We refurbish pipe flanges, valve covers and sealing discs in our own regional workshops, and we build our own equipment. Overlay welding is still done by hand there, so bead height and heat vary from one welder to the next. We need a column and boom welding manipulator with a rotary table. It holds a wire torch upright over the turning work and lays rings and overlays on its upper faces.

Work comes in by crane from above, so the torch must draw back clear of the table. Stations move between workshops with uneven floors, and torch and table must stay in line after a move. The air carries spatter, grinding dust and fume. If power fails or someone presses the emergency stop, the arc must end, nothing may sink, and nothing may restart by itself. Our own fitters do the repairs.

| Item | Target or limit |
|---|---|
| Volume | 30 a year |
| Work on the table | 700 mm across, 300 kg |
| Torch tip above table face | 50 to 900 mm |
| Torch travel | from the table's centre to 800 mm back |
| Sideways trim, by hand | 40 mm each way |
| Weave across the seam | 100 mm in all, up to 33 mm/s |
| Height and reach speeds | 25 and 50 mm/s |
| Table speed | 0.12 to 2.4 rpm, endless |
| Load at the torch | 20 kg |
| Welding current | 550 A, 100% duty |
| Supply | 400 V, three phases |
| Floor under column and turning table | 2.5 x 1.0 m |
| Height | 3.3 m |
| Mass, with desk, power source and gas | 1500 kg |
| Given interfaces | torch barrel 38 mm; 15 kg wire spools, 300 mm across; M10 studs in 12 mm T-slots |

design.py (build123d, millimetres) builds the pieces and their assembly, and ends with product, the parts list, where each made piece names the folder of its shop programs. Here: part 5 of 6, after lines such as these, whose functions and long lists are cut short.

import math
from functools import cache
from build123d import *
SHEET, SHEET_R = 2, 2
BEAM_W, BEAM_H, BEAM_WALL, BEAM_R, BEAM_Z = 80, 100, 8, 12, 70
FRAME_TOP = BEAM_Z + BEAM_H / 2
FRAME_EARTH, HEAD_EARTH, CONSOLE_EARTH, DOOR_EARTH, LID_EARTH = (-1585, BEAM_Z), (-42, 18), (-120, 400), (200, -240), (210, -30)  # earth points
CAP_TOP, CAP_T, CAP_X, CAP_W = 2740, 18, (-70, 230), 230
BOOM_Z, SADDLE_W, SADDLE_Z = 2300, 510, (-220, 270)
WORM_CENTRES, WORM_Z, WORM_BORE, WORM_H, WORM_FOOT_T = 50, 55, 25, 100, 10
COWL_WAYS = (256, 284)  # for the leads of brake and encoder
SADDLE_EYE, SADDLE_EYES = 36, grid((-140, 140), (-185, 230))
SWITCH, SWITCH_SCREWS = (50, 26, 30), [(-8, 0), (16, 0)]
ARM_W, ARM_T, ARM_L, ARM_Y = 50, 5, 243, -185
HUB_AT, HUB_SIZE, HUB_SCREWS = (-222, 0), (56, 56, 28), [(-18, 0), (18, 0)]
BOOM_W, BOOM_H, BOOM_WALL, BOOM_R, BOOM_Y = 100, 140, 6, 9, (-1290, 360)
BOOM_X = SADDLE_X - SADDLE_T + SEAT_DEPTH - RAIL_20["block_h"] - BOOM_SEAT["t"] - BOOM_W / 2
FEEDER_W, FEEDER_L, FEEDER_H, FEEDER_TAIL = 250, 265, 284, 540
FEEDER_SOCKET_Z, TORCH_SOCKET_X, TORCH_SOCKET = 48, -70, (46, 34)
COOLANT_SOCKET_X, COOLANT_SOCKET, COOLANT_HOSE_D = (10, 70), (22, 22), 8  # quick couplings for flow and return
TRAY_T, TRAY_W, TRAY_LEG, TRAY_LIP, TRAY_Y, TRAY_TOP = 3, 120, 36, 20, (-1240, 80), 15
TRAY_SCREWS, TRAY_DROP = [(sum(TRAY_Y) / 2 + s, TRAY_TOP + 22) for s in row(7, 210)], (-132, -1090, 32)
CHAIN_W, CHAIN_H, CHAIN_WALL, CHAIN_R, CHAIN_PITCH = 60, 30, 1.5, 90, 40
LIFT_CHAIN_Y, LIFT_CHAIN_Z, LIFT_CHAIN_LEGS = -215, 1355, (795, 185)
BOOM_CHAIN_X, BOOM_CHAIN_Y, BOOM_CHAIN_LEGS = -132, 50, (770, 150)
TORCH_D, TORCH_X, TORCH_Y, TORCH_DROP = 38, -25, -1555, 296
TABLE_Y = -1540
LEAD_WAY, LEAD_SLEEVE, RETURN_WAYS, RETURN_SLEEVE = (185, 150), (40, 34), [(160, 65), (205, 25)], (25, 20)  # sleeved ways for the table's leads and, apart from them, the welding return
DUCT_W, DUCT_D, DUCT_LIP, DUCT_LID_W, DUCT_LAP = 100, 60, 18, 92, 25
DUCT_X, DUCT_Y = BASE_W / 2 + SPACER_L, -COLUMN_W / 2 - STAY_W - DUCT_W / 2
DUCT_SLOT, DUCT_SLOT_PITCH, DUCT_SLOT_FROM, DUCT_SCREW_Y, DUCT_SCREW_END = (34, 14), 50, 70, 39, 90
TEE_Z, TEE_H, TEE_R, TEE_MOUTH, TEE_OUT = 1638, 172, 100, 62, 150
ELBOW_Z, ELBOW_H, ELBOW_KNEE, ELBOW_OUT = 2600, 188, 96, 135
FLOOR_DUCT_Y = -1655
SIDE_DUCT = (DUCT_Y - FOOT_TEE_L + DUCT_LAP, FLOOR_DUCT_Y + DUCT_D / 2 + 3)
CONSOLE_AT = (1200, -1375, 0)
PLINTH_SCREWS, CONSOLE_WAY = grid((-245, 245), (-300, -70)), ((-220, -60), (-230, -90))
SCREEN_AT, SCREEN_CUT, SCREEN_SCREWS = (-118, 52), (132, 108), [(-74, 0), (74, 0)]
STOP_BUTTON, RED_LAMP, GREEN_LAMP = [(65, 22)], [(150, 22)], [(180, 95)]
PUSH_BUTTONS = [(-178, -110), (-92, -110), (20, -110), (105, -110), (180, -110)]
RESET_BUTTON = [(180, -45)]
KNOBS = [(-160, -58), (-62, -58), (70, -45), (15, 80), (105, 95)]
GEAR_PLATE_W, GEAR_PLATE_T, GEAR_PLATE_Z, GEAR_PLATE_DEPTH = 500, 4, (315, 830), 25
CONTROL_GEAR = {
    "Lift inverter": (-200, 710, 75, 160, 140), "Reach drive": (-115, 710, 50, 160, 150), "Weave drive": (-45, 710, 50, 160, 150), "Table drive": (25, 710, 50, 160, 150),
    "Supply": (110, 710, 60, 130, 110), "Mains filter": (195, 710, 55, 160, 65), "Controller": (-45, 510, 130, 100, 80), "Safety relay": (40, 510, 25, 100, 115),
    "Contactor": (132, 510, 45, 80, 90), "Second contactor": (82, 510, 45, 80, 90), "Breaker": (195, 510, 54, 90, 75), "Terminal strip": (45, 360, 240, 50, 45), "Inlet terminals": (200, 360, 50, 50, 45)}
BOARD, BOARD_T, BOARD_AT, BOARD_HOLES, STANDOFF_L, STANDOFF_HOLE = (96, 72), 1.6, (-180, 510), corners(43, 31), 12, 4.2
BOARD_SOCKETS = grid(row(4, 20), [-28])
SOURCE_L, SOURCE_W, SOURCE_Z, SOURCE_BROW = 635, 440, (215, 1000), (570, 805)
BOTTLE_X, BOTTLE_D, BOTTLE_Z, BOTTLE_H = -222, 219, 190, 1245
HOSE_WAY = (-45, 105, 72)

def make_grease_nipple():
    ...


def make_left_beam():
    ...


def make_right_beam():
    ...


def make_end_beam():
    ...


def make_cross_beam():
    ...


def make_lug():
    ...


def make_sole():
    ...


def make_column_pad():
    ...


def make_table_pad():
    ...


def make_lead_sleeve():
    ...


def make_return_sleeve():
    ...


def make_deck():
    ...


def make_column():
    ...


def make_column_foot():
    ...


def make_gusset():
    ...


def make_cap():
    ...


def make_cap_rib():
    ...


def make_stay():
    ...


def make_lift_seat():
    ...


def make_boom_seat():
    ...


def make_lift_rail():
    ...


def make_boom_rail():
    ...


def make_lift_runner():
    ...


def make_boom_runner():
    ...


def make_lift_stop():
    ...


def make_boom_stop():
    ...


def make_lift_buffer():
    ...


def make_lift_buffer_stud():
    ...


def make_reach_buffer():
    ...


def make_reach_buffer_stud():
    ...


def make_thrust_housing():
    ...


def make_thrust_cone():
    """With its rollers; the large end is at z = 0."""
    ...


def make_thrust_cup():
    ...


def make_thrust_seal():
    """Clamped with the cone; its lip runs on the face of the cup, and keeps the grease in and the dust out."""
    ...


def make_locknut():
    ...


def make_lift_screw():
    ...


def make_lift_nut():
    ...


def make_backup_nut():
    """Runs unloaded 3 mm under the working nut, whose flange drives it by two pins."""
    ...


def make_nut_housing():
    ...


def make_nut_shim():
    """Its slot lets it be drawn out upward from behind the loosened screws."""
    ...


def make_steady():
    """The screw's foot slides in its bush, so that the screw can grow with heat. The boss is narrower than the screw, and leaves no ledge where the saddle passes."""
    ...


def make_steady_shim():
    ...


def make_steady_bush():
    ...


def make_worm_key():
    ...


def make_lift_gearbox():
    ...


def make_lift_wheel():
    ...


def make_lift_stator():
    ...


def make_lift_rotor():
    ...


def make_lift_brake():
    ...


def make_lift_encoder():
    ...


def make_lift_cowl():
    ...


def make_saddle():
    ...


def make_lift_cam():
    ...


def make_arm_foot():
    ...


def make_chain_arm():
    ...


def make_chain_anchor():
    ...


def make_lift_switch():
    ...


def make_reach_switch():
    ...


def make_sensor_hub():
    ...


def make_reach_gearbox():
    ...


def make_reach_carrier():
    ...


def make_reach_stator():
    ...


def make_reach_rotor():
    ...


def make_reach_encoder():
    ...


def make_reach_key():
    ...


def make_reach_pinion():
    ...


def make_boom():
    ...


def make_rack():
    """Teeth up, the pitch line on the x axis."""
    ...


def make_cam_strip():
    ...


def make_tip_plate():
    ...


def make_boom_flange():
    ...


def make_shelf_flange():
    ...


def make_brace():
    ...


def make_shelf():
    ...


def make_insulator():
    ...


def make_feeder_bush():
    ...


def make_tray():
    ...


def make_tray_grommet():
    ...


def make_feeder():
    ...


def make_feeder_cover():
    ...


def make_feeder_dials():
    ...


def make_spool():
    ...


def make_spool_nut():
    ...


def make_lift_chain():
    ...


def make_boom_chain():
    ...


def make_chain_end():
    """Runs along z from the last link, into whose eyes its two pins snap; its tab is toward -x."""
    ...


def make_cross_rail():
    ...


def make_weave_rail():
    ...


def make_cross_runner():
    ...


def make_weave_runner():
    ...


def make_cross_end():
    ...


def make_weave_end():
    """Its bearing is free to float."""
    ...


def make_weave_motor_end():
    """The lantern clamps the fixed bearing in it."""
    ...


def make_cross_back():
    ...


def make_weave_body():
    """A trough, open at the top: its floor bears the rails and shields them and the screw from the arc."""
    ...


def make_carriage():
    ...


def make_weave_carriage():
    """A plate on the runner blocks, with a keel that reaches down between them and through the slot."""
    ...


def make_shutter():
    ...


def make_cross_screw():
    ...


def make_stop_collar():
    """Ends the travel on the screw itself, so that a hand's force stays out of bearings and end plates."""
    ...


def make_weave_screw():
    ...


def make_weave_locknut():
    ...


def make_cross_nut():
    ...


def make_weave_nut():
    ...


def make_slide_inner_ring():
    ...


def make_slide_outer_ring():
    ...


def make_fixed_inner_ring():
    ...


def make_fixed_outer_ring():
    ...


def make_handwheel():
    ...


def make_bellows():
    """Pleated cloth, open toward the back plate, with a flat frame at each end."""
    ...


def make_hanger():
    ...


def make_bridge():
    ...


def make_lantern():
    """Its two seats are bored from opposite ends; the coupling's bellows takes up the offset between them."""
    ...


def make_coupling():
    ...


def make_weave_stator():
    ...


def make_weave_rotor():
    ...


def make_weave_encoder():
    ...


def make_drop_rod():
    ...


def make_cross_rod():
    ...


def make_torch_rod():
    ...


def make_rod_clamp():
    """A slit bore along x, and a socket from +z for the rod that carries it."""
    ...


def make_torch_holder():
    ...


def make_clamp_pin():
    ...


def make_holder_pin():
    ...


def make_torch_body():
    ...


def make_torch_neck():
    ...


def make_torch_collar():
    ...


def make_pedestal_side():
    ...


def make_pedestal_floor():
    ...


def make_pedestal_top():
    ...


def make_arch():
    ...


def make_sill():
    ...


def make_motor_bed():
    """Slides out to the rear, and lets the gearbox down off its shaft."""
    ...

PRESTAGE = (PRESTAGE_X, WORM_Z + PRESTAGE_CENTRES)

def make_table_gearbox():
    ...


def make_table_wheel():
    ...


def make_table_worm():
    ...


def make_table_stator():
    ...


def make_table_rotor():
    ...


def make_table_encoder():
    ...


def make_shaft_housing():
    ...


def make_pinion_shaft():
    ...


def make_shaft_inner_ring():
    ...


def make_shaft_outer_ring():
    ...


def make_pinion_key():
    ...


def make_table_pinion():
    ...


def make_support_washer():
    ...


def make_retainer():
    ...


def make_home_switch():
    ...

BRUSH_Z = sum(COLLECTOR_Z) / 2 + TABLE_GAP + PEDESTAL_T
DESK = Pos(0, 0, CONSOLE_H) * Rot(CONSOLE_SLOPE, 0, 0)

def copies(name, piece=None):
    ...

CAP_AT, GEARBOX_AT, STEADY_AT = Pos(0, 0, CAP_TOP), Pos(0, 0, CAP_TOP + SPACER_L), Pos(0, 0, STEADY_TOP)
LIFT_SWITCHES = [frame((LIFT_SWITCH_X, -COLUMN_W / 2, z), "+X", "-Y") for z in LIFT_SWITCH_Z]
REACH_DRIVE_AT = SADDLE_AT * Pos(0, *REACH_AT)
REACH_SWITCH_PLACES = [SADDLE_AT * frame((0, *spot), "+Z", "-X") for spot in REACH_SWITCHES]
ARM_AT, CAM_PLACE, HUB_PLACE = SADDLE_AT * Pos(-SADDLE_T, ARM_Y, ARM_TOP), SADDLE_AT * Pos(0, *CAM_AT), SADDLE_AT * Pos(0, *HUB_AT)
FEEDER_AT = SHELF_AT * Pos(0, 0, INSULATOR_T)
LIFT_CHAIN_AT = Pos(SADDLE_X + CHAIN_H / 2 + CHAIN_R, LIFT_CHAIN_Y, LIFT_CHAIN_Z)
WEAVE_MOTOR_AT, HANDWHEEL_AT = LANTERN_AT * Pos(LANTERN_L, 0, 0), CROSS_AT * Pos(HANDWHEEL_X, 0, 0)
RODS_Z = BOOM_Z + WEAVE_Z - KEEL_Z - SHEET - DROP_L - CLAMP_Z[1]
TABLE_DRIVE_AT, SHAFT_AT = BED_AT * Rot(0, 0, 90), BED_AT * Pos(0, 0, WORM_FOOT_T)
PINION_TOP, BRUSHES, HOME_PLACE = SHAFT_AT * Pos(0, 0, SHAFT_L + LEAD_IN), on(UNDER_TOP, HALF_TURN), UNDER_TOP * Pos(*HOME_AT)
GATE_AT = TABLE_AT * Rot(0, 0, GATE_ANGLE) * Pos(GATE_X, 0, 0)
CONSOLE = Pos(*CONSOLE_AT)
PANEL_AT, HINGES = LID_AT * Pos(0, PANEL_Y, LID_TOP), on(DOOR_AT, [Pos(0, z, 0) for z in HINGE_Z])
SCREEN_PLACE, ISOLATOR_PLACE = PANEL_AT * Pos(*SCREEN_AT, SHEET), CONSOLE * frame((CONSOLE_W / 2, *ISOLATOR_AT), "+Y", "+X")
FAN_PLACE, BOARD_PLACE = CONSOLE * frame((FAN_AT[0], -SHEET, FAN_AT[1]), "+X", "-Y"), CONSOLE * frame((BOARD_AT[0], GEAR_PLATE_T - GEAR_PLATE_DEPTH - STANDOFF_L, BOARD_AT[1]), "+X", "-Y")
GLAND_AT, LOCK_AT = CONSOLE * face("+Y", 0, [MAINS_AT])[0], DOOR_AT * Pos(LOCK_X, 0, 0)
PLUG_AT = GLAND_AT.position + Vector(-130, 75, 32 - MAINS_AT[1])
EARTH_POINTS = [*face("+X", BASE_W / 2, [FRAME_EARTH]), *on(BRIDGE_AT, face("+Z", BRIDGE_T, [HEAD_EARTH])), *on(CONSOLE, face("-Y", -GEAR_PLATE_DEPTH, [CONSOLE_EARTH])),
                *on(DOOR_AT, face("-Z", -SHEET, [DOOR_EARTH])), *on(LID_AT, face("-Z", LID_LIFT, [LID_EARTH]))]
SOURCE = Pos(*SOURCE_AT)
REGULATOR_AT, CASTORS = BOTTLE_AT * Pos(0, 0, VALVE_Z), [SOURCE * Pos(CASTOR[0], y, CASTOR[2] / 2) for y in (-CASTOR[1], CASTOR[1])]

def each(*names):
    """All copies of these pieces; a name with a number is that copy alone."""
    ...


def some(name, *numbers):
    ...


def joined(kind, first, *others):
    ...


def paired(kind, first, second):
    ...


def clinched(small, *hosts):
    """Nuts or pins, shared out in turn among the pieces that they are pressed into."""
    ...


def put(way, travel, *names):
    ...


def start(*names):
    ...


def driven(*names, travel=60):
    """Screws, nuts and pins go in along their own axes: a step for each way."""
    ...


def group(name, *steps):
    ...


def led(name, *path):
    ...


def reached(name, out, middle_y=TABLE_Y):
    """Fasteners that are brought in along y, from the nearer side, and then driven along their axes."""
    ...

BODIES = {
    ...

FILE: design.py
    "lift rotor": each("Lift rotor"),
    "saddle": each("Saddle", "Lift runner", "Lift runner screw", "Nut housing", "Lift nut", "Backup nut", "Nut screw", "Wing screw", "Lift cam", "Cam screw", "Arm foot", "Chain arm", "Arm screw",
                   "Reach switch", "Reach switch screw", "Sensor hub", "Hub screw", "Reach gearbox", "Reach stator", "Reach encoder", "Reach drive screw", "Boom runner", "Boom runner screw",
                   "Nut shim", "Grease nipple-2", "Lift buffer", "Lift buffer stud", "Reach buffer", "Reach buffer stud", "Chain end-1", "Chain end-4", "Boom chain", *some("Chain screw", 1, 2, 7, 8)),
    "reach pinion": each("Reach carrier", "Reach key", "Reach pinion", "Pinion set screw"),
    "reach rotor": each("Reach rotor"),
    "boom": each("Boom", "Boom seat", "Tip plate", "Boom flange", "Boom rail", "Boom rail screw", "Boom stop", "Boom stop screw", "Rack", "Rack screw", "Cam strip", "Strip screw", "Tray", "Tray screw",
                 "Tray nut", "Tray grommet", "Shelf flange", "Brace", "Shelf", "Flange screw", "Insulator", "Feeder", "Feeder cover", "Feeder dials", "Feeder bush", "Feeder washer", "Feeder screw", "Spool", "Spool nut", "Chain end-3",
                 *some("Chain screw", 5, 6), "Cross back", "Cross end", "Cross rail", "Cross rail screw", "Cross dowel", "Cross end screw", "Cross mount screw", "Bellows", *some("Slide outer ring", 1, 2)),
    "handwheel": each("Cross screw", "Stop collar", "Handwheel", "Handwheel screw", *some("Slide inner ring", 1, 2)),
    "head": each("Carriage", "Cross nut", "Cross runner", "Cross runner screw", *some("Slide nut screw", 1, 2), "Hanger", "Hanger screw", "Bridge", "Bridge screw", "Weaver screw", "Earth washer-2", "Earth screw-2",
                 "Weave body", "Weave end", "Weave motor end", "Weave rail", "Weave rail screw", "Weave pin", "Weave dowel", "Weave end screw", "Lantern", "Weave stator", "Weave encoder", "Weave motor screw",
                 "Slide outer ring-3", "Fixed outer ring"),
    "weave screw": each("Weave screw", "Weave locknut", "Coupling", "Weave rotor", "Slide inner ring-3", "Fixed inner ring"),
    "torch": each("Weave carriage", "Weave nut", "Weave runner", "Weave runner screw", *some("Slide nut screw", 3, 4), "Shutter", "Drop rod", "Drop rod screw", "Rod clamp", "Cross rod", "Torch rod", "Torch holder",
                  "Clamp screw", "Clamp pin", "Holder screw", "Holder pin", "Torch body", "Torch neck", "Torch collar", *some("Retainer", 2, 3), *some("Retainer screw", 2, 3)),
    "table": each("Table", "Slewing inner ring", "Inner ring screw", "Home pin", "Spindle", "Spindle screw", "Collector", "Guard", "Gate", "Gate plate", "Guard screw"),
    "table pinion": each("Pinion shaft", "Table wheel", "Wheel key", "Pinion key", "Shaft inner ring", "Support washer", "Table pinion", "Retainer-1", "Retainer screw-1"),
    "table worm": each("Table worm"),
    "table rotor": each("Table rotor"),
    "door": each("Door", "Hinge leaf", "Door screw", "Door lock", "Lock nut", "Earth stud-1", "Earth washer-4", "Earth nut-1"),
    "lock": each("Lock handle", "Lock cam", "Lock screw"),
}

# Welds are MAG fillets on plate and tube, and TIG stitches on sheet. Screws in the drives and on all that moves are set with medium thread-locker.
JOINS = [
    *joined("weld", "Left beam", "End beam", "Cross beam", "Column pad", "Table pad", "Deck", *some("Lug", 4, 5, 6), *some("Sole", 4, 5, 6)),
    *joined("weld", "Right beam", "End beam", "Cross beam", "Column pad", "Table pad", "Deck", *some("Lug", 1, 2, 3), *some("Sole", 1, 2, 3)), *paired("weld", "Lug", "Sole"),
    *joined("weld", "Column", "Column foot", "Gusset", "Cap", "Cap rib", "Stay", "Lift seat"), *joined("weld", "Column foot", "Gusset"), *joined("weld", "Cap", "Cap rib"),
    *joined("weld", "Arm foot", "Chain arm"), *joined("weld", "Boom", "Boom seat", "Tip plate", "Boom flange"), *joined("weld", "Brace", "Shelf flange", "Shelf"),
    *joined("weld", "Pedestal side", "Pedestal floor", "Pedestal top", "Arch"), *joined("weld", "Pedestal floor", "Sill"), *joined("weld", "Gate", "Guard", "Gate plate"),
    *joined("weld", "Foot cheek", "Foot flank", "Foot bottom", "Lower trough", "Side trough"), *joined("weld", "Tee cheek", "Tee flank", "Tee back", "Lower trough", "Upper trough"),

    *joined("weld", "Elbow cheek", "Elbow back", "Elbow throat", "Upper trough"), *joined("weld", "Floor duct", "Floor duct back", "Floor duct end", "Floor duct flange"),
    *joined("weld", "Plinth", "Plinth back", "Plinth top"), *joined("weld", "Console back", "Gear plate", "Console floor"),
    *[join for side in ("Console left", "Console right") for join in joined("weld", side, "Console floor", "Console back", "Console front")],
    *joined("press", "Foot dowel", "Column pad"), *joined("press", "Pedestal dowel", "Table pad"), *joined("press", "Gear plate", "Standoff", "Gear plate nut"), *joined("press", "Home pin", "Table"),
    *joined("press", "Tray", "Tray nut"), *joined("press", "Plinth", "Plinth nut"), *joined("press", "Lid", "Panel nut", "Earth stud-2"), *joined("press", "Door", "Earth stud-1"),
    *clinched("Duct nut", "Lower trough", "Upper trough", "Side trough"), *clinched("Floor duct nut", "Floor duct back", "Floor duct"), *clinched("Lid nut", "Console right", "Console left"),
    *joined("press", "Console back", "Filter nut"), *joined("glue", "Console front", "Door seal"), *joined("glue", "Lid", "Lid seal"),
    *joined("glue", "Console right", *some("Lid washer", 1, 2)), *joined("glue", "Console left", *some("Lid washer", 3, 4)),
    *joined("glue", "Pedestal floor", "Lead sleeve", "Return sleeve"), *joined("glue", "Right beam", "Beam sleeve"),
    *joined("press", "Lift screw", "Thrust cone"), *joined("press", "Steady", "Steady bush"), *joined("press", "Thrust housing", "Thrust cup"),
    *joined("press", "Pinion shaft", "Shaft inner ring"), *joined("press", "Shaft housing", "Shaft outer ring"), *joined("press", "Spindle", "Collector"),
    *joined("snap", "Lift chain", *some("Chain end", 1, 2)), *joined("snap", "Boom chain", *some("Chain end", 3, 4)),
    *joined("press", "Cross screw", *some("Slide inner ring", 1, 2)), *joined("press", "Weave screw", "Slide inner ring-3"),
    *joined("press", "Cross back", "Cross dowel"), *joined("press", "Weave body", "Weave pin", "Weave dowel"), *joined("clamp", "Stop collar", "Cross screw"), *joined("clamp", "Coupling", "Weave screw", "Weave rotor"),
    *joined("press", "Clamp pin-1", "Rod clamp-1", "Drop rod"), *joined("press", "Clamp pin-2", "Rod clamp-2", "Cross rod"), *joined("press", "Holder pin", "Torch holder", "Torch rod"),
    *joined("clamp", "Rod clamp-1", "Cross rod"), *joined("clamp", "Rod clamp-2", "Torch rod"), *joined("clamp", "Torch holder", "Torch body"),
    *paired("glue", "Bellows", "Cross end"), *joined("glue", "Bellows", "Carriage"),
    *joined("rests", "Gas cylinder", "Power source"), *joined("linked", "Cylinder chain", "Cradle eye"),
]


def slide_bearing(way, travel, number):
    return put(way, travel, f"Slide inner ring-{number}", f"Slide outer ring-{number}")


DESK_UP, GATE_OUT = [tuple(round(v, 4) for v in axis.direction) for axis in (DESK.z_axis, GATE_AT.x_axis)]
DESK_FRONT, DESK_DOWN = [tuple(round(-v, 4) for v in axis.direction) for axis in (DESK.y_axis, DESK.z_axis)]
ORDER = [
    *start("Left beam"), *put("+X", 50, "End beam", "Cross beam"), *put("+Z", 120, "Right beam"), *put("-Z", 20, "Sole"), *put("+Z", 120, "Lug"),
    *put("+Z", 40, "Column pad", "Table pad"), *put("+Z", 40, "Deck"), *put("+Z", 110, "Levelling nut"), *driven("Earth washer-1"), *driven("Levelling screw", "Earth screw-1", travel=130),
    *group("column", start("Column"), put("-Z", 30, "Column foot"), put("+Z", 40, "Gusset"), put("-X", 40, "Lift seat"), put("+Z", 40, "Cap"), put("-Z", 50, "Cap rib"), put("-Y", 40, "Stay")),
    *put("+Z", 40, "@column"), *reached("Foot washer", 330, 0), *reached("Foot bolt", 360, 0), *reached("Foot dowel", 330, 0),
    *group("steady", start("Steady"), put("+Z", 30, "Steady bush")),
    # The cones go on warm; the cups are pressed into their housing on the bench
    *group("lift screw", start("Lift screw", "Lift nut", "Backup nut"), put("+Z", 450, "Nut housing"), driven("Nut screw", "Grease nipple-2"), put("-Z", 30, "@steady"),
           put("+Z", 180, "Thrust seal-1"), put("+Z", 180, "Thrust cone-1")),
    *group("thrust housing", start("Thrust housing"), put("-Z", 30, "Thrust cup-1"), put("+Z", 30, "Thrust cup-2"), driven("Grease nipple-1")),
    *led("@lift screw", (0, 0, -170), (-150, 0, 0)), *put("-Z", 40, "Steady shim"), *driven("Steady screw", travel=80), *put("+Z", 180, "@thrust housing"), *driven("Thrust screw"),
    *put("+Z", 160, "Thrust cone-2"), *put("+Z", 140, "Thrust seal-2"), *put("+Z", 140, "Locknut"), *put("+X", 30, "Lift key"), *put("+Z", 30, *some("Spacer", 1, 2, 3, 4)),
    *put("+Z", 120, "Lift gearbox", "Lift wheel", "Lift stator", "Lift rotor", "Lift brake", "Lift encoder", "Lift cowl"), *driven("Gearbox screw", travel=120),
    *put("-X", 100, "Lift rail"), *driven("Lift rail screw"), *put("-Z", 1500, *some("Lift runner", 1, 2)), *put("-Z", 1200, *some("Lift runner", 3, 4)), *put("-X", 50, "Lift stop"), *driven("Lift stop screw", travel=100),
    *put("-Y", 40, "Lift switch", "Chain anchor"), *driven("Lift switch screw", "Anchor screw"),
    *group("reach drive", start("Reach gearbox", "Reach carrier", "Reach stator", "Reach rotor", "Reach encoder"), put("+Y", 30, "Reach key"), put("-X", 50, "Reach pinion"), driven("Pinion set screw")),
    *group("chain arm", start("Arm foot"), put("-X", 30, "Chain arm")),
    *group("saddle", start("Saddle"), put("+X", 40, "Sensor hub"), driven("Hub screw"), put("+X", 70, "@reach drive"), driven("Reach drive screw", travel=120),
           put("+X", 70, "Reach switch"), put("-X", 30, "@chain arm"), driven("Arm screw", "Reach switch screw"),
           [step for axis in ("Lift", "Reach") for k in (1, 2, 3, 4) for step in driven(f"{axis} buffer-{k}", f"{axis} buffer stud-{k}", travel=20)]),
    *put("-X", 320, "@saddle"), *led(["Nut shim"], (0, 0, 80), (-150, 0, 0)), *driven("Lift runner screw", "Wing screw"), *led("Lift cam-1", (45, 0, 0), (0, -250, 0)), *driven("Cam screw"),
    *group("tray", start("Tray"), driven("Tray nut"), put("+Z", 20, "Tray grommet")),
    *group("boom", start("Boom"), put("+X", 30, "Boom seat"), put("-Y", 30, "Tip plate"), put("+Y", 30, "Boom flange"), put("+X", 40, "Boom rail", "Rack", "Cam strip"),
           driven("Boom rail screw", "Rack screw", "Strip screw"), put("-Y", 1600, *some("Boom runner", 1, 2)), put("-Y", 1200, *some("Boom runner", 3, 4)), put("+X", 40, "Boom stop"),
           driven("Boom stop screw"), put("-X", 30, "@tray"), driven("Tray screw")),
    *put("-X", 300, "@boom"), *driven("Boom runner screw"),
    *group("shelf", start("Shelf flange"), put("+Y", 30, "Brace"), put("+Z", 50, "Shelf")), *put("+Y", 40, "@shelf"), *driven("Flange screw"),
    *put("+Z", 30, "Insulator"), *put("+Z", 30, "Feeder", "Feeder cover", "Feeder dials"), *driven("Feeder bush"), *driven("Feeder washer"), *driven("Feeder screw"), *put("-X", 130, "Spool"), *put("-X", 30, "Spool nut"),
    *group("cross drive", start("Carriage"), put("+X", 220, "Cross screw", "Cross nut"), driven(*some("Slide nut screw", 1, 2), travel=30), put("+X", 100, "Stop collar-1"), put("-X", 100, "Stop collar-2"),
           slide_bearing("+X", 50, 1), slide_bearing("-X", 20, 2), put("+X", 50, "Cross end-1"), put("-X", 20, "Cross end-2")),
    *group("cross slide", start("Cross back"), put("-Y", 30, "Cross rail"), driven("Cross rail screw"), put("+X", 190, "Cross runner"), driven("Cross dowel"), put("-Y", 40, "@cross drive"),
           driven("Cross runner screw", "Cross end screw"), put("+X", 40, "Handwheel"), driven("Handwheel screw")),
    *put("-Y", 40, "@cross slide"), *driven("Cross mount screw", travel=90), *put("-Y", 30, "Hanger"), *driven("Hanger screw"), *put("-Z", 30, "Bridge"), *driven("Bridge screw"),
    *group("weave drive", start("Weave carriage"), put("+Y", 220, "Weave screw", "Weave nut"), driven(*some("Slide nut screw", 3, 4), travel=30), slide_bearing("-Y", 20, 3)),
    *group("weave motor", start("Weave stator", "Weave rotor", "Weave encoder"), put("-Y", 30, "Coupling")),
    *group("weaver", start("Weave body"), put("+Z", 60, "Weave rail"), driven("Weave rail screw"), put("+Y", 150, "Weave runner"), put("+Z", 70, "@weave drive"), driven("Weave runner screw", "Weave pin", "Weave dowel"),
           put("+Y", 50, "Weave motor end"), put("-Y", 20, "Weave end"), driven("Weave end screw"), put("+Y", 40, "Fixed inner ring", "Fixed outer ring"), driven("Weave locknut"), put("+Y", 40, "Lantern"),
           put("+Y", 50, "@weave motor"), driven("Weave motor screw", travel=120), put("-Z", 20, "Shutter"), put("-Z", 30, "Drop rod"), driven("Drop rod screw")),
    *put("-Z", 30, "@weaver"), *driven("Earth washer-2", travel=10), *driven("Weaver screw", "Earth screw-2", travel=30), *put("-Y", 80, "Bellows"),
    *put("-Z", 30, "Rod clamp-1"), *put("+X", 160, "Cross rod"), *put("+X", 30, "Rod clamp-2"), *put("-Y", 90, "Torch rod"), *put("-Y", 30, "Torch holder"), *put("+Z", 330, "Torch body", "Torch neck", "Torch collar"),
    *driven("Clamp screw", "Clamp pin", "Holder screw", "Holder pin", travel=50), *driven(*some("Retainer", 2, 3)), *driven(*some("Retainer screw", 2, 3)),
    *put("-Y", 80, *some("Chain end", 1, 2)), *put("+Z", 40, *some("Chain end", 3, 4)), *driven("Chain screw", travel=30), *led("Lift chain-1", (0, 0, -25), (0, -80, 0)), *led("Boom chain-1", (0, 25, 0), (-80, 0, 0)),
    *group("pedestal", start("Pedestal floor"), put("+Z", 30, "Sill"), put("+Z", 30, "Pedestal side"), put("+Z", 180, "Arch"), put("+Z", 30, "Pedestal top")),
    *put("+Z", 40, "@pedestal"), *reached("Lead sleeve", 60), *reached("Return sleeve", 60), *reached("Pedestal washer", 30), *reached("Pedestal bolt", 50), *reached("Pedestal dowel", 130),
    # On the bench, the bearing is pressed into its housing by the outer ring, and the shaft into it with the inner ring supported
    *group("pinion shaft", start("Shaft housing"), put("+Z", 30, "Shaft inner ring", "Shaft outer ring"), put("-Z", 90, "Pinion shaft"), put("+X", 30, "Wheel key"),
           put("+Z", 60, "Support washer"), put("+X", 30, "Pinion key"), put("+Z", 60, "Table pinion"), put("+Z", 20, "Retainer-1"), driven("Retainer screw-1")),
    *put("+Z", 360, "@pinion shaft"), *driven("Housing screw", travel=80),
    # The gearbox goes up on to the shaft in full view, and the bed is bolted where the gearbox then stands
    *led(["Table gearbox", "Table wheel", "Table worm", "Table stator", "Table rotor", "Table encoder"], (0, 0, -100), (0, 420, 0)),
    *led("Motor bed-1", (-80, 0, 0), (0, 420, 0)), *reached("Table drive screw", 150), *reached("Bed screw", 150), *led("Home switch-1", (0, 0, -110), (0, 350, 0)), *reached("Home switch screw", -90),
    *group("table", start("Table"), driven("Home pin"), put("-Z", 40, "Spindle"), driven("Spindle screw"), put("-Z", 60, "Collector"), put("-Z", 160, "Slewing inner ring", "Slewing outer ring"), driven("Inner ring screw")),
    *put("+Z", 130, "@table"), *reached("Outer ring screw", -180), *led(["Brush holder-1", "Brush-1"], (0, 20, 0), (0, 0, -100), (0, 250, 0)), *led(["Brush holder-2", "Brush-2"], (0, -20, 0), (0, 0, -100), (0, -250, 0)),
    *reached("Brush screw", -100), *group("guard", start("Guard"), put(GATE_OUT, 30, "Gate"), put(GATE_OUT, 30, "Gate plate")), *put("+Z", 40, "@guard"), *driven("Guard screw"),
    *group("post", start("Foot cheek-1"), put("+X", 30, "Foot flank", "Foot bottom"), put("+X", 80, "Lower trough", "Side trough"), put("+X", 30, "Foot cheek-2"),
           put("+Y", 30, "Tee cheek-1"), put("-Y", 120, "Tee flank", "Tee back"), put("-Y", 120, "Upper trough"), put("-Y", 30, "Tee cheek-2"),
           put("+Y", 30, "Elbow cheek-1"), put("-Y", 120, "Elbow back", "Elbow throat"), put("-Y", 30, "Elbow cheek-2"), driven("Duct nut", travel=20)),
    *put("+X", 30, *some("Spacer", 5, 6, 7)), *put("+X", 250, "@post"), *driven("Stay screw", travel=25), *driven(*some("Duct screw", 1, 2), travel=120), *put("+X", 200, "Beam sleeve"),
    *group("floor duct", start("Floor duct"), put("+Y", 30, "Floor duct back"), put("+Z", 110, "Floor duct end"), put("+X", 30, "Floor duct flange"), driven("Floor duct nut", travel=20)),
    *put("+X", 30, "@floor duct"), *driven("Duct screw-3"),
    *group("plinth", start("Plinth"), driven("Plinth nut"), put("+Y", 30, "Plinth back"), put("+Z", 30, "Plinth top")), *put("+X", 30, "@plinth"), *driven("Plinth screw"),
    *group("gear plate", start("Gear plate"), put("+Y", 40, "Standoff", "Gear plate nut")),
    *group("cabinet", start("Console back"), driven("Filter nut"), put("-Y", 30, "@gear plate", "Console floor"), put("-X", 30, "Console left"), put("+X", 30, "Console right"), put("-Y", 150, "Console front"),
           driven("Lid nut"), driven("Lid washer"), put("+Z", 20, "Edge guard"), put("-Y", 20, "Door seal")),
    *put("+Z", 30, "@cabinet"), *driven("Console screw"), *put("-Y", 360, *CONTROL_GEAR, "Relay board"), *driven("Earth washer-3"),
    *driven("Gear screw", "Board screw", "Earth screw-3"), *led("Fan-1", (0, -40, 0), (0, 0, 300)), *put("+Y", 30, "Filter-1", "Filter mat-1"), *put("+Y", 30, "Filter-2", "Filter mat-2"), *driven("Filter screw"),
    *driven("Mains gland", "Isolator knob"), *led("Gland nut-1", (0, -120, 0), (0, 0, 60), (0, -300, 0)), *put("-X", 30, "Isolator"),
    *group("door", start("Door"), put("-Y", 20, "Earth stud-1"), driven("Earth washer-4"), driven("Earth nut-1"), put("+Y", 30, "Hinge", "Hinge leaf"), driven("Door screw"),
           put("-Y", 40, "Door lock", "Lock handle"), put("+Y", 40, "Lock nut")),
    *put("-Y", 40, "@door"), *driven("Hinge screw"), *put("+Y", 30, "Lock cam"), *driven("Lock screw"),
    *group("panel", start("Panel"), put(DESK_UP, 50, "Screen", "Screen glass"), driven("Screen screw", "Stop button", "Red lamp", "Green lamp", "Push button", "Knob"), put(DESK_DOWN, 30, "Contact block")),
    *group("lid", start("Lid"), driven("Panel nut"), put(DESK_UP, 20, "Earth stud-2"), driven("Earth washer-5"), driven("Earth nut-2"), put(DESK_DOWN, 40, "Lid seal"),
           put(DESK_FRONT, 30, "Grip", "Desk pull"), driven("Grip screw"), put(DESK_UP, 60, "@panel"), driven("Panel screw")), *put(DESK_UP, 70, "@lid"), *driven("Lid screw"),
    *put("+X", 30, "Lower lid", "Upper lid", "Side lid"), *driven("Duct lid screw"), *put("+Z", 30, "Floor lid"), *driven("Floor lid screw"),
    *put("+X", 300, "Power source", "Source panel", "Source handle", "Source eye", "Cradle eye", "Source socket", "Source plug", "Source wheel", "Wheel cap", "Castor fork", "Castor wheel"),
    *led(["Gas cylinder", "Gas valve", "Valve wheel"], (-150, 0, 0), (0, 0, 40), (0, 400, 0)), {"put": each("Cylinder chain"), "in_place": "opened"}, *put("+Y", 40, "Regulator", "Gauge"), *put("+Y", 60, "Mains plug"),
]


# ---------------------------------------------------------------- cables
def cable(d, through, finish="black rubber"):
    return {"d": d, "finish": finish, "through": [[body, [round(v, 2) for v in at], [round(v, 3) for v in way]] for body, at, way in through]}


def run(d, *stretches):
    """Points along straight runs and bends. A stretch is a body and its corners; a corner's fourth number is its radius."""
    marks = [(body, Vector(*corner[:3]), corner[3] if len(corner) > 3 else 3.2 * d) for body, *stretch in stretches for corner in stretch]
    ways = [(b[1] - a[1]).normalized() for a, b in zip(marks, marks[1:])]
    through = [(*marks[0][:2], ways[0])]
    for (body, at, radius), before, after in zip(marks[1:], ways, [*ways[1:], ways[-1]]):
        back = radius * math.tan(math.radians(before.get_angle(after)) / 2)
        for spot, way in ((at - before * back, before), (at + after * back, after)):
            if (spot - through[-1][1]).length > 0.5:
                through.append((body, spot, way))
    return through


def lead(d, *stretches, finish="black rubber"):
    return cable(d, run(d, *stretches), finish)


def located(place, *at):
    return tuple((place * Pos(*at)).position)


def terminal(unit, side, along=0):
    """A place in the upper (1) or lower (-1) terminal row of a unit in the console."""
    x, z, w, h, d = CONTROL_GEAR[unit]
    return located(CONSOLE, x + along, 14 - d - GEAR_PLATE_DEPTH, z + side * (h / 2 - 7))


EARTH, LOOM_Y, DUCT_MID = "green and yellow PVC", CONSOLE_AT[1] - 215, DUCT_X + DUCT_D / 2
DROP_AT_X, DROP_AT_Y = [CONSOLE_AT[k] + sum(CONSOLE_WAY[k]) / 2 for k in (0, 1)]


def link(d, a, b, layer=0, finish="black PVC"):
    """A wire between two terminals, by way of the loom in front of the units."""
    y = LOOM_Y - 20 - 9 * layer
    return lead(d, ("frame", a, (a[0], y, a[2]), (b[0], y, b[2]), b), finish=finish)


def trunk(source, lane):
    """From a terminal down through the plinth and the floor duct into the side trough; the lane is a place in the bundle."""
    (x, _, z), (u, v) = source, lane
    return [source, (x, LOOM_Y, z), (x, LOOM_Y, min(z - 40, 380)), (DROP_AT_X - u, DROP_AT_Y - v, 270), (DROP_AT_X - u, DROP_AT_Y - v, BEAM_Z + v),
            (DROP_AT_X - u, FLOOR_DUCT_Y + u, BEAM_Z + v), (DUCT_MID + u, FLOOR_DUCT_Y + u, BEAM_Z + v)]


def to_tee(source, lane):
    u, v = lane
    return [*trunk(source, lane), (DUCT_MID + u, DUCT_Y - v, BEAM_Z + v), (DUCT_MID + u, DUCT_Y - v, TEE_Z + u, 60)]


def to_elbow(source, lane):
    (u, v), top = lane, ELBOW_Z + ELBOW_H - SHEET - DUCT_D / 2
    return [*to_tee(source, lane)[:-1], (DUCT_MID + u, DUCT_Y - v, top + u - 76), (DUCT_MID + u - 76, DUCT_Y - v, top + u)]


def to_saddle(source, v):
    """On through the lift chain: the stretch on the frame, and the first two corners on the saddle."""
    lane, y, bottom = (12, v), LIFT_CHAIN_Y - v, LIFT_CHAIN_Z - CHAIN_R
    fixed, moving = [LIFT_CHAIN_AT.position.X + side * CHAIN_R for side in (1, -1)]
    fixed_run = [*to_tee(source, lane), (DUCT_X - TEE_OUT - 10, DUCT_Y - v, TEE_Z + 12), (fixed, y, TEE_Z + 12), (fixed, y, bottom, CHAIN_R), (moving, y, bottom, CHAIN_R)]
    return ("frame", *fixed_run), ("saddle", (moving, y, BOOM_Z - 85), (moving + 60, y, BOOM_Z - 45))


def through_eye(v, at):
    """Up the saddle and out through its front eye."""
    y, z = SADDLE_EYES[1][0] + at[0], BOOM_Z + SADDLE_EYES[1][1] + at[1]
    return [(50, LIFT_CHAIN_Y - v, BOOM_Z + 110), (50, y, z - 60), (50, y, z), (-90, y, z)]


def lift_lead(d, source, lane, *ends):
    way = to_elbow(source, lane)
    return lead(d, ("frame", *way, (230, *way[-1][1:]), (230, way[-1][1], ends[0][2]), *ends))


def reach_lead(d, source, v, side):
    way, socket = through_eye(v, (7 * side, 7)), located(REACH_DRIVE_AT, 196, 8 * side, 42)
    x, _, z = way[-1]
    return lead(d, *to_saddle(source, v), ("saddle", *way, (x, socket[1] + 5, z), (socket[0], socket[1], z), socket))


def to_head(d, source, v, side):
    """On over the chain arm, through the boom's chain and down through the tray."""
    way, x, y = through_eye(v, (7 * side, -7)), BOOM_X + BOOM_CHAIN_X + 7 * side, BOOM_CHAIN_Y + CHAIN_R
    lower = BOOM_Z + TRAY_TOP + CHAIN_H / 2
    upper = lower + 2 * CHAIN_R
    over_arm = [(-150, ARM_Y - 45 + 7 * side, upper), (x, ARM_Y - 45 + 7 * side, upper), (x, y, upper, CHAIN_R), (x, y, lower, CHAIN_R)]
    return run(d, *to_saddle(source, v), ("saddle", *way, *over_arm), ("boom", (x, -800, lower), (x, TRAY_DROP[1], lower + 12), (x, TRAY_DROP[1], lower - 50)))


def weave_lead(d, source, v, side):
    socket = located(WEAVE_MOTOR_AT, 102, 9 * side, 0)
    sag = [("head", (-190, -1060 + 12 * side, 2140), (0.3, 0.1, -1)), ("head", (socket[0], -1100 + 6 * side, 2098 - 6 * side), (0, -1, 0)), ("head", socket, (0, -1, 0))]
    return cable(d, to_head(d, source, v, side) + sag, "grey PVC")


def hub_socket(k):
    return located(HUB_PLACE, HUB_SIZE[2] + 10, 0, 18 * (k - 1))


def table_lead(d, source, lane, at, *ends):
    """From the side trough through the sleeves in the side beam and the pedestal's floor; at is its place in them."""
    x, y, z = LEAD_WAY[0] + at[1], TABLE_Y + LEAD_WAY[1] + at[0], BEAM_Z + at[1]
    return lead(d, ("frame", *trunk(source, lane), (DUCT_MID + lane[0], y, z), (x, y, z), (x, y, 460 + at[1]), *ends))


def to_source(y, d):
    """Along the floor between the power source's wheels, then up and along its underside."""
    return [(x, y, z) for x, z in ((840, d / 2), (840, 128), (1200, 128), (1200, BOTTLE_Z))]


def return_lead(k):
    """Welding return from a brush, down its own sleeve and along the floor in free air; it ends under the power source, short of its socket."""
    d, (x, y), stud, out = 18, RETURN_WAYS[k], located(BRUSHES[k], 0, 130, BRUSH_Z), located(BRUSHES[k], 0, 190, BRUSH_Z)
    return lead(d, ("frame", stud, out, (x, *out[1:]), (x, TABLE_Y + y, stud[2]), (x, TABLE_Y + y, d / 2), (x, y, d / 2), *to_source(y, d)))


def coolant_tail(socket_x, out, drop):
    """From the torch lead's plug, beside the lead, in a loop to its coupling on the feeder."""
    x, z = TORCH_SOCKET_X + 16, FEEDER_SOCKET_Z
    way = [(x, -TORCH_SOCKET[1], z - drop), (x, -out, z - drop), (socket_x, -out, z), (socket_x, -COOLANT_SOCKET[1], z)]
    return lead(COOLANT_HOSE_D, ("boom", *[located(FEEDER_AT, *corner) for corner in way]))


def control_wire(at, end, layer, d=4):
    """From the back of a control in the desk down the loom to a terminal."""
    y = LOOM_Y - 20 - 5 * layer
    return lead(d, ("frame", located(PANEL_AT, *at), located(PANEL_AT, *at[:2], -85), (end[0], y, 850), (end[0], y, end[2]), end), finish="blue PVC")


BOARD_PLUGS = [located(BOARD_PLACE, x, y, BOARD_T + 10) for x, y in BOARD_SOCKETS]
AXIS_DRIVES = list(CONTROL_GEAR)[:4]
MOTOR_Y, MOTOR_Z = WORM_CENTRES, GEARBOX_AT.position.Z + WORM_Z
LIFT_GLANDS = [located(place, SWITCH[0] / 2 + 24, 0, SWITCH[2] / 2) for place in LIFT_SWITCHES]
REACH_GLANDS = [located(place, 0, 0, -26) for place in REACH_SWITCH_PLACES]
EYE_TOP, EARTH_SLOT_Y = BOOM_Z + SADDLE_EYES[1][1] + 13, SIDE_DUCT[0] - DUCT_SLOT_FROM - 24 * DUCT_SLOT_PITCH
TABLE_SOCKETS = [located(TABLE_DRIVE_AT, PRESTAGE[0] + 8 * side, 236, PRESTAGE[1] + 42) for side in (-1, 1)]
HOME_GLAND, EARTH_ENDS = located(HOME_PLACE, 0, 0, -26), [located(place, 0, 0, 5) for place in EARTH_POINTS]
ISOLATOR_POLES = [located(ISOLATOR_PLACE, 0, y, -72) for y in (-14, 14)]
GLAND_IN, FAN_PLUG = located(GLAND_AT, 0, 0, -130), located(FAN_PLACE, 0, -59, 25)
CORD_END, PHASES_OUT, NEUTRAL = terminal("Inlet terminals", -1), terminal("Inlet terminals", 1, -8), "light blue PVC"
TRAY_LANE, TRAY_LEVEL = BOOM_X - BOOM_W / 2 - 27, BOOM_Z + TRAY_TOP + 13
TORCH_PLUG = located(FEEDER_AT, TORCH_SOCKET_X, -TORCH_SOCKET[1], FEEDER_SOCKET_Z)

# Rails
#   400 V, three phases, 10 A: CEE plug, cord 5 x 1.5 mm2, gland, inlet terminals, isolator, breaker C10, filter, both contactors in series, terminal strip.
#   Neutral, unswitched: inlet terminals, filter, neutral bar of the terminal strip.
#   Earth, 2.5 mm2: from the inlet's PE terminal straight to the earth bar; from there to a screw or stud each on the gear plate, door, lid, base and head, and in every motor cable.
#   230 V, 6 A: one phase and neutral from the terminal strip to each servo drive; the 24 V supply is fed ahead of the contactors.
#   24 V, 5 A from the supply: controller 0.4 A, screen 0.4 A, safety relay and contactors 0.7 A, fan 0.2 A, relay board and brake 1.1 A, switches and lamps 0.3 A.
#   Welding, 550 A: the power source has its own mains cord; plus, gas and the feeder's 42 V run in the hose bundle, the return from two 400 A brushes in 2 x 95 mm2, 340 A each.
#   Coolant, 1 l/min: from the power source's cooler through the hose bundle and the feeder's couplings to the torch and back; the cooler's flow switch ends the arc.
# Loads and inputs
#   Lift motor, 1.9 A, 3.4 A peak: lift inverter, 4 x 1.5 mm2. Its encoder: the inverter's encoder input. Its brake, 24 V 0.9 A: K1 of the relay board, 2 x 0.75 mm2.
#   Reach motor, 1.6 A, 4.8 A peak; weave motor, 1 A, 3 A peak; table motor, 2.8 A, 8.4 A peak: each its servo drive, 4 x 0.75 mm2, and a shielded encoder cable.
#   Lift switches, home switch: controller inputs, 3 x 0.34 mm2. Reach switches: the sensor hub, whose cable goes to the controller.
#   Arc start: K2 of the relay board, to the power source's remote socket. Buttons, knobs, lamps, screen: the controller. Fan: the supply.
#   Stop button: both channels of the safety relay. The relay drops both channels of safe torque off in all four drives, both contactors, and the relay board's 24 V,
#   so that drives and arc stop and the brake falls. Its signal contact makes the controller clear its commands.
#   Reset button: the safety relay, in series with the contactors' mirror contacts, so that nothing restarts by itself or with a welded contactor.
CABLES = [
    lift_lead(10, terminal("Lift inverter", -1, -20), (0, 0), (150, -80, MOTOR_Z + 70), (150, MOTOR_Y - 44, MOTOR_Z + 70)),
    lift_lead(6, BOARD_PLUGS[2], (0, 11), (COWL_WAYS[0], -60, MOTOR_Z), (COWL_WAYS[0], MOTOR_Y - 45, MOTOR_Z)),
    lift_lead(7, terminal("Lift inverter", -1, 20), (0, -11), (COWL_WAYS[1], -60, MOTOR_Z), (COWL_WAYS[1], MOTOR_Y - 29, MOTOR_Z)),
    lead(5, ("frame", *to_tee(terminal("Controller", -1, -50), (-12, -22)), (200, -148, TEE_Z - 12), (200, -105, TEE_Z - 60), (200, *LIFT_GLANDS[0][1:]), LIFT_GLANDS[0])),
    lead(5, ("frame", *to_elbow(terminal("Controller", -1, -40), (0, -22)), (200, -148, CAP_TOP + 16), (200, -148, CAP_TOP - 90), (200, -105, CAP_TOP - 150), (200, *LIFT_GLANDS[1][1:]), LIFT_GLANDS[1])),
    reach_lead(8, terminal("Reach drive", -1, -10), -22, 1), reach_lead(7, terminal("Reach drive", -1, 10), -11, -1),
    weave_lead(7, terminal("Weave drive", -1, -10), 11, 1), weave_lead(7, terminal("Weave drive", -1, 10), 22, -1),
    cable(4, to_head(4, terminal("Terminal strip", -1, -110), 5, 0) + [("head", (-215, -1250, 2175), (0.2, -1, 0)), ("head", EARTH_ENDS[1], (0.3, -1, -0.3))], EARTH),
    lead(4, ("frame", *trunk(terminal("Terminal strip", -1, -95), (0, 22)), (DUCT_MID, EARTH_SLOT_Y, BEAM_Z + 22), (DUCT_MID, EARTH_SLOT_Y, FRAME_TOP + 20), (385, EARTH_SLOT_Y, FRAME_TOP + 20),
             (385, *FRAME_EARTH), EARTH_ENDS[0]), finish=EARTH),
    lead(6, *to_saddle(terminal("Controller", -1, -30), 0), ("saddle", (50, *hub_socket(2)[1:]), hub_socket(2))),
    lead(4, ("saddle", REACH_GLANDS[0], (32, *REACH_GLANDS[0][1:]), (32, *hub_socket(1)[1:]), hub_socket(1))),
    lead(4, ("saddle", REACH_GLANDS[1], (32, *REACH_GLANDS[1][1:]), (32, REACH_GLANDS[1][1], EYE_TOP), *[(x, SADDLE_EYES[k][0], EYE_TOP) for x, k in ((32, 3), (-75, 3), (-75, 1), (32, 1))],
             (32, -265, EYE_TOP), (32, -265, hub_socket(0)[2]), (32, *hub_socket(0)[1:]), hub_socket(0))),
    table_lead(8, terminal("Table drive", -1, -10), (-12, 0), (3, -7), (*TABLE_SOCKETS[0][:2], 466), TABLE_SOCKETS[0]),
    table_lead(7, terminal("Table drive", -1, 10), (-12, 11), (-5, 1), (*TABLE_SOCKETS[1][:2], 478), TABLE_SOCKETS[1]),
    table_lead(5, terminal("Controller", -1, -20), (-12, 22), (5, 8), (*HOME_GLAND[:2], 490), HOME_GLAND),
    return_lead(0), return_lead(1),
    lead(7, ("frame", *trunk(BOARD_PLUGS[3], (-12, -11)), (DUCT_MID - 12, 100, BEAM_Z - 11), (560, 100, 4), *to_source(100, 8))),
    # In the console
    lead(11, ("frame", tuple(PLUG_AT), (GLAND_IN[0], PLUG_AT.Y, PLUG_AT.Z), located(GLAND_AT, 0, 0, 75), GLAND_IN, (*GLAND_IN[:2], CORD_END[2]), CORD_END)),
    link(5, terminal("Inlet terminals", -1, 18), terminal("Terminal strip", -1, 112), 0, EARTH),
    link(4, terminal("Inlet terminals", 1, 18), terminal("Mains filter", 1, 22), 4, NEUTRAL), link(4, terminal("Mains filter", -1, 22), terminal("Terminal strip", 1, 80), 5, NEUTRAL),
    lead(9, ("frame", PHASES_OUT, (PHASES_OUT[0], LOOM_Y, PHASES_OUT[2]), (1375, LOOM_Y, ISOLATOR_POLES[0][2]), (1375, *ISOLATOR_POLES[0][1:]), ISOLATOR_POLES[0])),
    link(4, terminal("Terminal strip", -1, -80), EARTH_ENDS[2], 0, EARTH),
    cable(4, [("frame", terminal("Terminal strip", -1, 100), (0, -1, 0)), ("frame", located(CONSOLE, 130, -170, 262), (-0.8, -1, -0.1)), ("frame", located(CONSOLE, 80, -270, 285), (0.2, -1, 0.3)),
              ("door", EARTH_ENDS[3], (0.3, -1, 0))], EARTH),
    lead(4, ("frame", terminal("Terminal strip", 1, 100), (EARTH_ENDS[4][0], LOOM_Y + 15, terminal("Terminal strip", 1)[2]), (EARTH_ENDS[4][0], LOOM_Y + 15, 950),
             located(EARTH_POINTS[4], 0, 0, 60), EARTH_ENDS[4]), finish=EARTH),
    lead(9, ("frame", ISOLATOR_POLES[1], (1350, *ISOLATOR_POLES[1][1:]), (1350, LOOM_Y + 30, ISOLATOR_POLES[1][2]), (1395, LOOM_Y + 30, terminal("Breaker", 1)[2]), terminal("Breaker", 1))),
    link(9, terminal("Breaker", -1), terminal("Mains filter", 1, 10), 0), link(9, terminal("Mains filter", -1, 10), terminal("Contactor", 1, 10), 1),
    link(9, terminal("Contactor", -1), terminal("Second contactor", 1, 10), 0), link(9, terminal("Second contactor", -1), terminal("Terminal strip", 1, 60), 2),
    link(6, terminal("Mains filter", -1, -15), terminal("Supply", 1), 3),
    *[link(8, terminal("Terminal strip", 1, 20 * k - 100), terminal(drive, 1, -10), k + 1) for k, drive in enumerate(AXIS_DRIVES)],
    *[link(5, terminal("Controller", 1, 10 * k + 20), terminal(drive, 1, 12), k + 5, "violet PVC") for k, drive in enumerate(AXIS_DRIVES)],
    link(5, terminal("Supply", -1, -20), terminal("Controller", -1, 50), 0, "blue PVC"), link(5, terminal("Supply", -1, -8), terminal("Safety relay", 1, 5), 5, "blue PVC"),
    link(5, terminal("Supply", -1, 8), FAN_PLUG, 6, "blue PVC"), link(5, terminal("Controller", -1, 30), BOARD_PLUGS[1], 7, "blue PVC"),
    control_wire((*SCREEN_AT, SHEET - 34), terminal("Controller", 1, -58), 0, 7),
    *[control_wire((*at, -42), terminal("Controller", 1, 5 * k - 50), k) for k, at in enumerate(RED_LAMP + GREEN_LAMP + PUSH_BUTTONS + KNOBS)],
    # Stop circuit: stop and reset buttons, coils and mirror contacts, safe torque off, relay board, signal to the controller
    control_wire((*STOP_BUTTON[0], -42), terminal("Safety relay", 1, -5), 0, 6), control_wire((*RESET_BUTTON[0], -42), terminal("Safety relay", 1, -9), 2),
    link(6, terminal("Safety relay", -1, 8), terminal("Contactor", 1, -12), 4, "blue PVC"), link(6, terminal("Safety relay", -1, 2), terminal("Second contactor", 1, -12), 3, "blue PVC"),
    *[link(5, terminal("Safety relay", 1), terminal(drive, -1), k + 5, "yellow PVC") for k, drive in enumerate(AXIS_DRIVES)],
    link(5, terminal("Safety relay", -1, -4), BOARD_PLUGS[0], 6, "blue PVC"), link(4, terminal("Safety relay", -1, -9), terminal("Controller", -1, 10), 2, "blue PVC"),
    # Torch lead; hose bundle, with a bight behind the power source that it draws on at full reach; gas hose; the power source's cord
    cable(24, [("torch", (TORCH_X, TORCH_Y, RODS_Z + 350), (0, 0, 1)), ("boom", (-112, -1430, 2430), (-0.6, 0.8, 0)), ("boom", (TRAY_LANE - 4, -1290, 2385), (-0.25, 0.8, -0.55)),
               ("boom", (TRAY_LANE, -1120, TRAY_LEVEL), (0, 1, 0)), ("boom", (TRAY_LANE, 0, TRAY_LEVEL), (0, 1, 0)), ("boom", TORCH_PLUG, (0, 1, 0))]),
    cable(30, [("boom", located(FEEDER_AT, 70, FEEDER_TAIL + 15, 62), (0, 1, 0.1)), ("boom", (-70, 1200, 2470), (0.15, 0.85, -0.5)), ("boom", (36, 1320, 2265), (0.6, 0.05, -0.8)),
               ("boom", (246, 1205, 2015), (0.5, -0.55, -0.65)), ("saddle", (412, 900, 1770), (0.35, -0.85, -0.45)), ("frame", (552, 460, 1590), (0.35, -0.85, -0.4)),
               ("frame", (671, 200, 1372), (0.45, -0.45, -0.75)), ("frame", (860, 120, 1140), (0.5, -0.15, -0.85)), ("frame", located(SOURCE, *HOSE_WAY[:2], SOURCE_Z[1] - 16), (0, 0, -1)),
               ("frame", located(SOURCE, -50, 20, 560), (0, 0, -1)), ("frame", located(SOURCE, -65, 115, 460), (0, 1, 0)), ("frame", located(SOURCE, -90, 210, 560), (-0.1, 0, 1)),
               ("frame", located(SOURCE, -100, 205, 680), (0, 0, 1)), ("frame", located(SOURCE, 0, 190, 780), (1, 0, 0))]),
    cable(10, [("frame", located(REGULATOR_AT, 0, 143, -62), (0, 0, -1)), ("frame", located(SOURCE, -215, 165, 900), (0, 0.1, -1)), ("frame", located(SOURCE, -200, 305, 380), (0, 0.1, -1)),
               ("frame", located(SOURCE, -150, 250, 240), (0.7, -0.7, 0)), ("frame", located(SOURCE, 0, 190, 300), (1, 0, 0))]),
    lead(14, ("frame", located(SOURCE, 380, 120, BOTTLE_Z), located(SOURCE, 380, 120, 7), located(SOURCE, 450, 290, 7), located(SOURCE, 740, 335, 7))),
    coolant_tail(COOLANT_SOCKET_X[0], 70, -6), coolant_tail(COOLANT_SOCKET_X[1], 85, 6),  # the torch's flow and return
]

if __name__ == "__main__":
    assembly = Compound(children=[
        *copies("Left beam", make_left_beam()),  # Left beam
        *copies("Right beam", make_right_beam()),  # Right beam
        *copies("End beam", make_end_beam()),  # End beam
        *copies("Cross beam", make_cross_beam()),  # Cross beam
        *copies("Lug", make_lug()),  # Lug
        *copies("Sole", make_sole()),  # Sole
        *copies("Column pad", make_column_pad()),  # Column pad
        *copies("Table pad", make_table_pad()),  # Table pad
        *copies("Deck", make_deck()),  # Deck
        *copies("Levelling nut"),  # Levelling nut
        *copies("Levelling screw"),  # Levelling screw
        *copies("Column foot", make_column_foot()),  # Column foot
        *copies("Column", make_column()),  # Column
        *copies("Gusset", make_gusset()),  # Gusset
        *copies("Cap", make_cap()),  # Cap
        *copies("Cap rib", make_cap_rib()),  # Cap rib
        *copies("Stay", make_stay()),  # Stay
        *copies("Lift seat", make_lift_seat()),  # Lift seat
        *copies("Foot washer"),  # Foot washer
        *copies("Foot bolt"),  # Foot bolt
        *copies("Foot dowel"),  # Foot dowel
        *copies("Lift rail", make_lift_rail()),  # Lift rail
        *copies("Lift rail screw"),  # Lift rail screw
        *copies("Lift stop", make_lift_stop()),  # Lift stop
        *copies("Lift stop screw"),  # Lift stop screw
        *copies("Lift switch", make_lift_switch()),  # Lift switch
        *copies("Lift switch screw"),  # Lift switch screw
        *copies("Chain anchor", make_chain_anchor()),  # Chain anchor
        *copies("Anchor screw"),  # Anchor screw
        *copies("Lift screw", make_lift_screw()),  # Lift screw
        *copies("Lift nut", make_lift_nut()),  # Lift nut
        *copies("Backup nut", make_backup_nut()),  # Backup nut
        *copies("Nut housing", make_nut_housing()),  # Nut housing
        *copies("Nut screw"),  # Nut screw
        *copies("Nut shim", make_nut_shim()),  # Nut shim
        *copies("Steady", make_steady()),  # Steady
        *copies("Steady shim", make_steady_shim()),  # Steady shim
        *copies("Steady bush", make_steady_bush()),  # Steady bush
        *copies("Steady screw"),  # Steady screw
        *copies("Thrust housing", make_thrust_housing()),  # Thrust housing
        *copies("Thrust cone", make_thrust_cone()),  # Thrust cone
        *copies("Thrust cup", make_thrust_cup()),  # Thrust cup
        *copies("Thrust seal", make_thrust_seal()),  # Thrust seal
        *copies("Grease nipple", make_grease_nipple()),  # Grease nipple
        *copies("Locknut", make_locknut()),  # Locknut
        *copies("Thrust screw"),  # Thrust screw
        *copies("Lift key", make_worm_key()),  # Lift key
        *copies("Lift gearbox", make_lift_gearbox()),  # Lift gearbox
        *copies("Lift wheel", make_lift_wheel()),  # Lift wheel
        *copies("Lift stator", make_lift_stator()),  # Lift stator
        *copies("Lift rotor", make_lift_rotor()),  # Lift rotor
        *copies("Lift brake", make_lift_brake()),  # Lift brake
        *copies("Lift encoder", make_lift_encoder()),  # Lift encoder
        *copies("Lift cowl", make_lift_cowl()),  # Lift cowl
        *copies("Gearbox screw"),  # Gearbox screw
        *copies("Lift runner", make_lift_runner()),  # Lift runner
        *copies("Saddle", make_saddle()),  # Saddle
        *copies("Lift runner screw"),  # Lift runner screw
        *copies("Wing screw"),  # Wing screw
        *copies("Lift buffer", make_lift_buffer()),  # Lift buffer
        *copies("Lift buffer stud", make_lift_buffer_stud()),  # Lift buffer stud
        *copies("Reach buffer", make_reach_buffer()),  # Reach buffer
        *copies("Reach buffer stud", make_reach_buffer_stud()),  # Reach buffer stud
        *copies("Lift cam", make_lift_cam()),  # Lift cam

        *copies("Cam screw"),  # Cam screw
        *copies("Arm foot", make_arm_foot()),  # Arm foot
        *copies("Chain arm", make_chain_arm()),  # Chain arm
        *copies("Arm screw"),  # Arm screw
        *copies("Reach switch", make_reach_switch()),  # Reach switch
        *copies("Reach switch screw"),  # Reach switch screw
        *copies("Sensor hub", make_sensor_hub()),  # Sensor hub
        *copies("Hub screw"),  # Hub screw
        *copies("Reach gearbox", make_reach_gearbox()),  # Reach gearbox
        *copies("Reach carrier", make_reach_carrier()),  # Reach carrier
        *copies("Reach stator", make_reach_stator()),  # Reach stator
        *copies("Reach rotor", make_reach_rotor()),  # Reach rotor
        *copies("Reach encoder", make_reach_encoder()),  # Reach encoder
        *copies("Reach key", make_reach_key()),  # Reach key
        *copies("Reach pinion", make_reach_pinion()),  # Reach pinion
        *copies("Pinion set screw"),  # Pinion set screw
        *copies("Reach drive screw"),  # Reach drive screw
        *copies("Boom", make_boom()),  # Boom
        *copies("Boom seat", make_boom_seat()),  # Boom seat
        *copies("Tip plate", make_tip_plate()),  # Tip plate
        *copies("Boom flange", make_boom_flange()),  # Boom flange
        *copies("Boom rail", make_boom_rail()),  # Boom rail
        *copies("Boom rail screw"),  # Boom rail screw
        *copies("Boom runner", make_boom_runner()),  # Boom runner
        *copies("Boom runner screw"),  # Boom runner screw
        *copies("Boom stop", make_boom_stop()),  # Boom stop
        *copies("Boom stop screw"),  # Boom stop screw
        *copies("Rack", make_rack()),  # Rack
        *copies("Rack screw"),  # Rack screw
        *copies("Cam strip", make_cam_strip()),  # Cam strip
        *copies("Strip screw"),  # Strip screw
        *copies("Tray", make_tray()),  # Tray
        *copies("Tray screw"),  # Tray screw
        *copies("Tray nut"),  # Tray nut
        *copies("Tray grommet", make_tray_grommet()),  # Tray grommet
        *copies("Shelf flange", make_shelf_flange()),  # Shelf flange
        *copies("Brace", make_brace()),  # Brace
        *copies("Shelf", make_shelf()),  # Shelf
        *copies("Flange screw"),  # Flange screw
        *copies("Insulator", make_insulator()),  # Insulator
        *copies("Feeder", make_feeder()),  # Feeder
        *copies("Feeder cover", make_feeder_cover()),  # Feeder cover
        *copies("Feeder dials", make_feeder_dials()),  # Feeder dials
        *copies("Feeder bush", make_feeder_bush()),  # Feeder bush
        *copies("Feeder washer"),  # Feeder washer
        *copies("Feeder screw"),  # Feeder screw
        *copies("Spool", make_spool()),  # Spool
        *copies("Spool nut", make_spool_nut()),  # Spool nut
        *copies("Lift chain", make_lift_chain()),  # Lift chain
        *copies("Boom chain", make_boom_chain()),  # Boom chain
        *copies("Chain end", make_chain_end()),  # Chain end
        *copies("Chain screw"),  # Chain screw
        *copies("Cross rail", make_cross_rail()),  # Cross rail
        *copies("Cross rail screw"),  # Cross rail screw
        *copies("Cross runner", make_cross_runner()),  # Cross runner
        *copies("Weave rail", make_weave_rail()),  # Weave rail
        *copies("Weave rail screw"),  # Weave rail screw
        *copies("Weave runner", make_weave_runner()),  # Weave runner
        *copies("Cross back", make_cross_back()),  # Cross back
        *copies("Cross end", make_cross_end()),  # Cross end
        *copies("Carriage", make_carriage()),  # Carriage
        *copies("Cross runner screw"),  # Cross runner screw
        *copies("Slide inner ring", make_slide_inner_ring()),  # Slide inner ring
        *copies("Slide outer ring", make_slide_outer_ring()),  # Slide outer ring
        *copies("Cross screw", make_cross_screw()),  # Cross screw
        *copies("Cross nut", make_cross_nut()),  # Cross nut
        *copies("Slide nut screw"),  # Slide nut screw
        *copies("Stop collar", make_stop_collar()),  # Stop collar
        *copies("Cross dowel"),  # Cross dowel
        *copies("Cross end screw"),  # Cross end screw
        *copies("Cross mount screw"),  # Cross mount screw
        *copies("Handwheel", make_handwheel()),  # Handwheel
        *copies("Handwheel screw"),  # Handwheel screw
        *copies("Bellows", make_bellows()),  # Bellows
        *copies("Hanger", make_hanger()),  # Hanger
        *copies("Hanger screw"),  # Hanger screw
        *copies("Bridge", make_bridge()),  # Bridge
        *copies("Bridge screw"),  # Bridge screw
        *copies("Weaver screw"),  # Weaver screw
        *copies("Weave body", make_weave_body()),  # Weave body
        *copies("Weave carriage", make_weave_carriage()),  # Weave carriage
        *copies("Weave runner screw"),  # Weave runner screw
        *copies("Weave motor end", make_weave_motor_end()),  # Weave motor end
        *copies("Weave end", make_weave_end()),  # Weave end
        *copies("Weave pin"),  # Weave pin
        *copies("Weave dowel"),  # Weave dowel
        *copies("Weave end screw"),  # Weave end screw
        *copies("Weave screw", make_weave_screw()),  # Weave screw
        *copies("Weave nut", make_weave_nut()),  # Weave nut
        *copies("Fixed inner ring", make_fixed_inner_ring()),  # Fixed inner ring
        *copies("Fixed outer ring", make_fixed_outer_ring()),  # Fixed outer ring
        *copies("Weave locknut", make_weave_locknut()),  # Weave locknut
        *copies("Coupling", make_coupling()),  # Coupling
        *copies("Lantern", make_lantern()),  # Lantern
        *copies("Weave stator", make_weave_stator()),  # Weave stator
        *copies("Weave rotor", make_weave_rotor()),  # Weave rotor
        *copies("Weave encoder", make_weave_encoder()),  # Weave encoder
        *copies("Weave motor screw"),  # Weave motor screw
        *copies("Shutter", make_shutter()),  # Shutter
        *copies("Drop rod", make_drop_rod()),  # Drop rod
        *copies("Drop rod screw"),  # Drop rod screw
        *copies("Rod clamp", make_rod_clamp()),  # Rod clamp
        *copies("Cross rod", make_cross_rod()),  # Cross rod
        *copies("Torch rod", make_torch_rod()),  # Torch rod
        *copies("Torch holder", make_torch_holder()),  # Torch holder
        *copies("Clamp screw"),  # Clamp screw
        *copies("Clamp pin", make_clamp_pin()),  # Clamp pin
        *copies("Holder screw"),  # Holder screw
        *copies("Holder pin", make_holder_pin()),  # Holder pin
        *copies("Torch body", make_torch_body()),  # Torch body
        *copies("Torch neck", make_torch_neck()),  # Torch neck
        *copies("Torch collar", make_torch_collar()),  # Torch collar
        *copies("Pedestal floor", make_pedestal_floor()),  # Pedestal floor
        *copies("Pedestal side", make_pedestal_side()),  # Pedestal side
        *copies("Pedestal top", make_pedestal_top()),  # Pedestal top
        *copies("Arch", make_arch()),  # Arch
        *copies("Sill", make_sill()),  # Sill
        *copies("Motor bed", make_motor_bed()),  # Motor bed
        *copies("Bed screw"),  # Bed screw
        *copies("Pedestal washer"),  # Pedestal washer
        *copies("Pedestal bolt"),  # Pedestal bolt
        *copies("Pedestal dowel"),  # Pedestal dowel
        *copies("Lead sleeve", make_lead_sleeve()),  # Lead sleeve
        *copies("Return sleeve", make_return_sleeve()),  # Return sleeve
        *copies("Table gearbox", make_table_gearbox()),  # Table gearbox
        *copies("Table wheel", make_table_wheel()),  # Table wheel
        *copies("Table worm", make_table_worm()),  # Table worm
        *copies("Table stator", make_table_stator()),  # Table stator
        *copies("Table rotor", make_table_rotor()),  # Table rotor
        *copies("Table encoder", make_table_encoder()),  # Table encoder
        *copies("Table drive screw"),  # Table drive screw
        *copies("Shaft housing", make_shaft_housing()),  # Shaft housing
        *copies("Housing screw"),  # Housing screw
        *copies("Pinion shaft", make_pinion_shaft()),  # Pinion shaft
        *copies("Wheel key", make_worm_key()),  # Wheel key
        *copies("Pinion key", make_pinion_key()),  # Pinion key
        *copies("Shaft inner ring", make_shaft_inner_ring()),  # Shaft inner ring
        *copies("Shaft outer ring", make_shaft_outer_ring()),  # Shaft outer ring
        *copies("Support washer", make_support_washer()),  # Support washer
        *copies("Table pinion", make_table_pinion()),  # Table pinion
        *copies("Retainer", make_retainer()),  # Retainer
        *copies("Retainer screw"),  # Retainer screw
        *copies("Home switch", make_home_switch()),  # Home switch
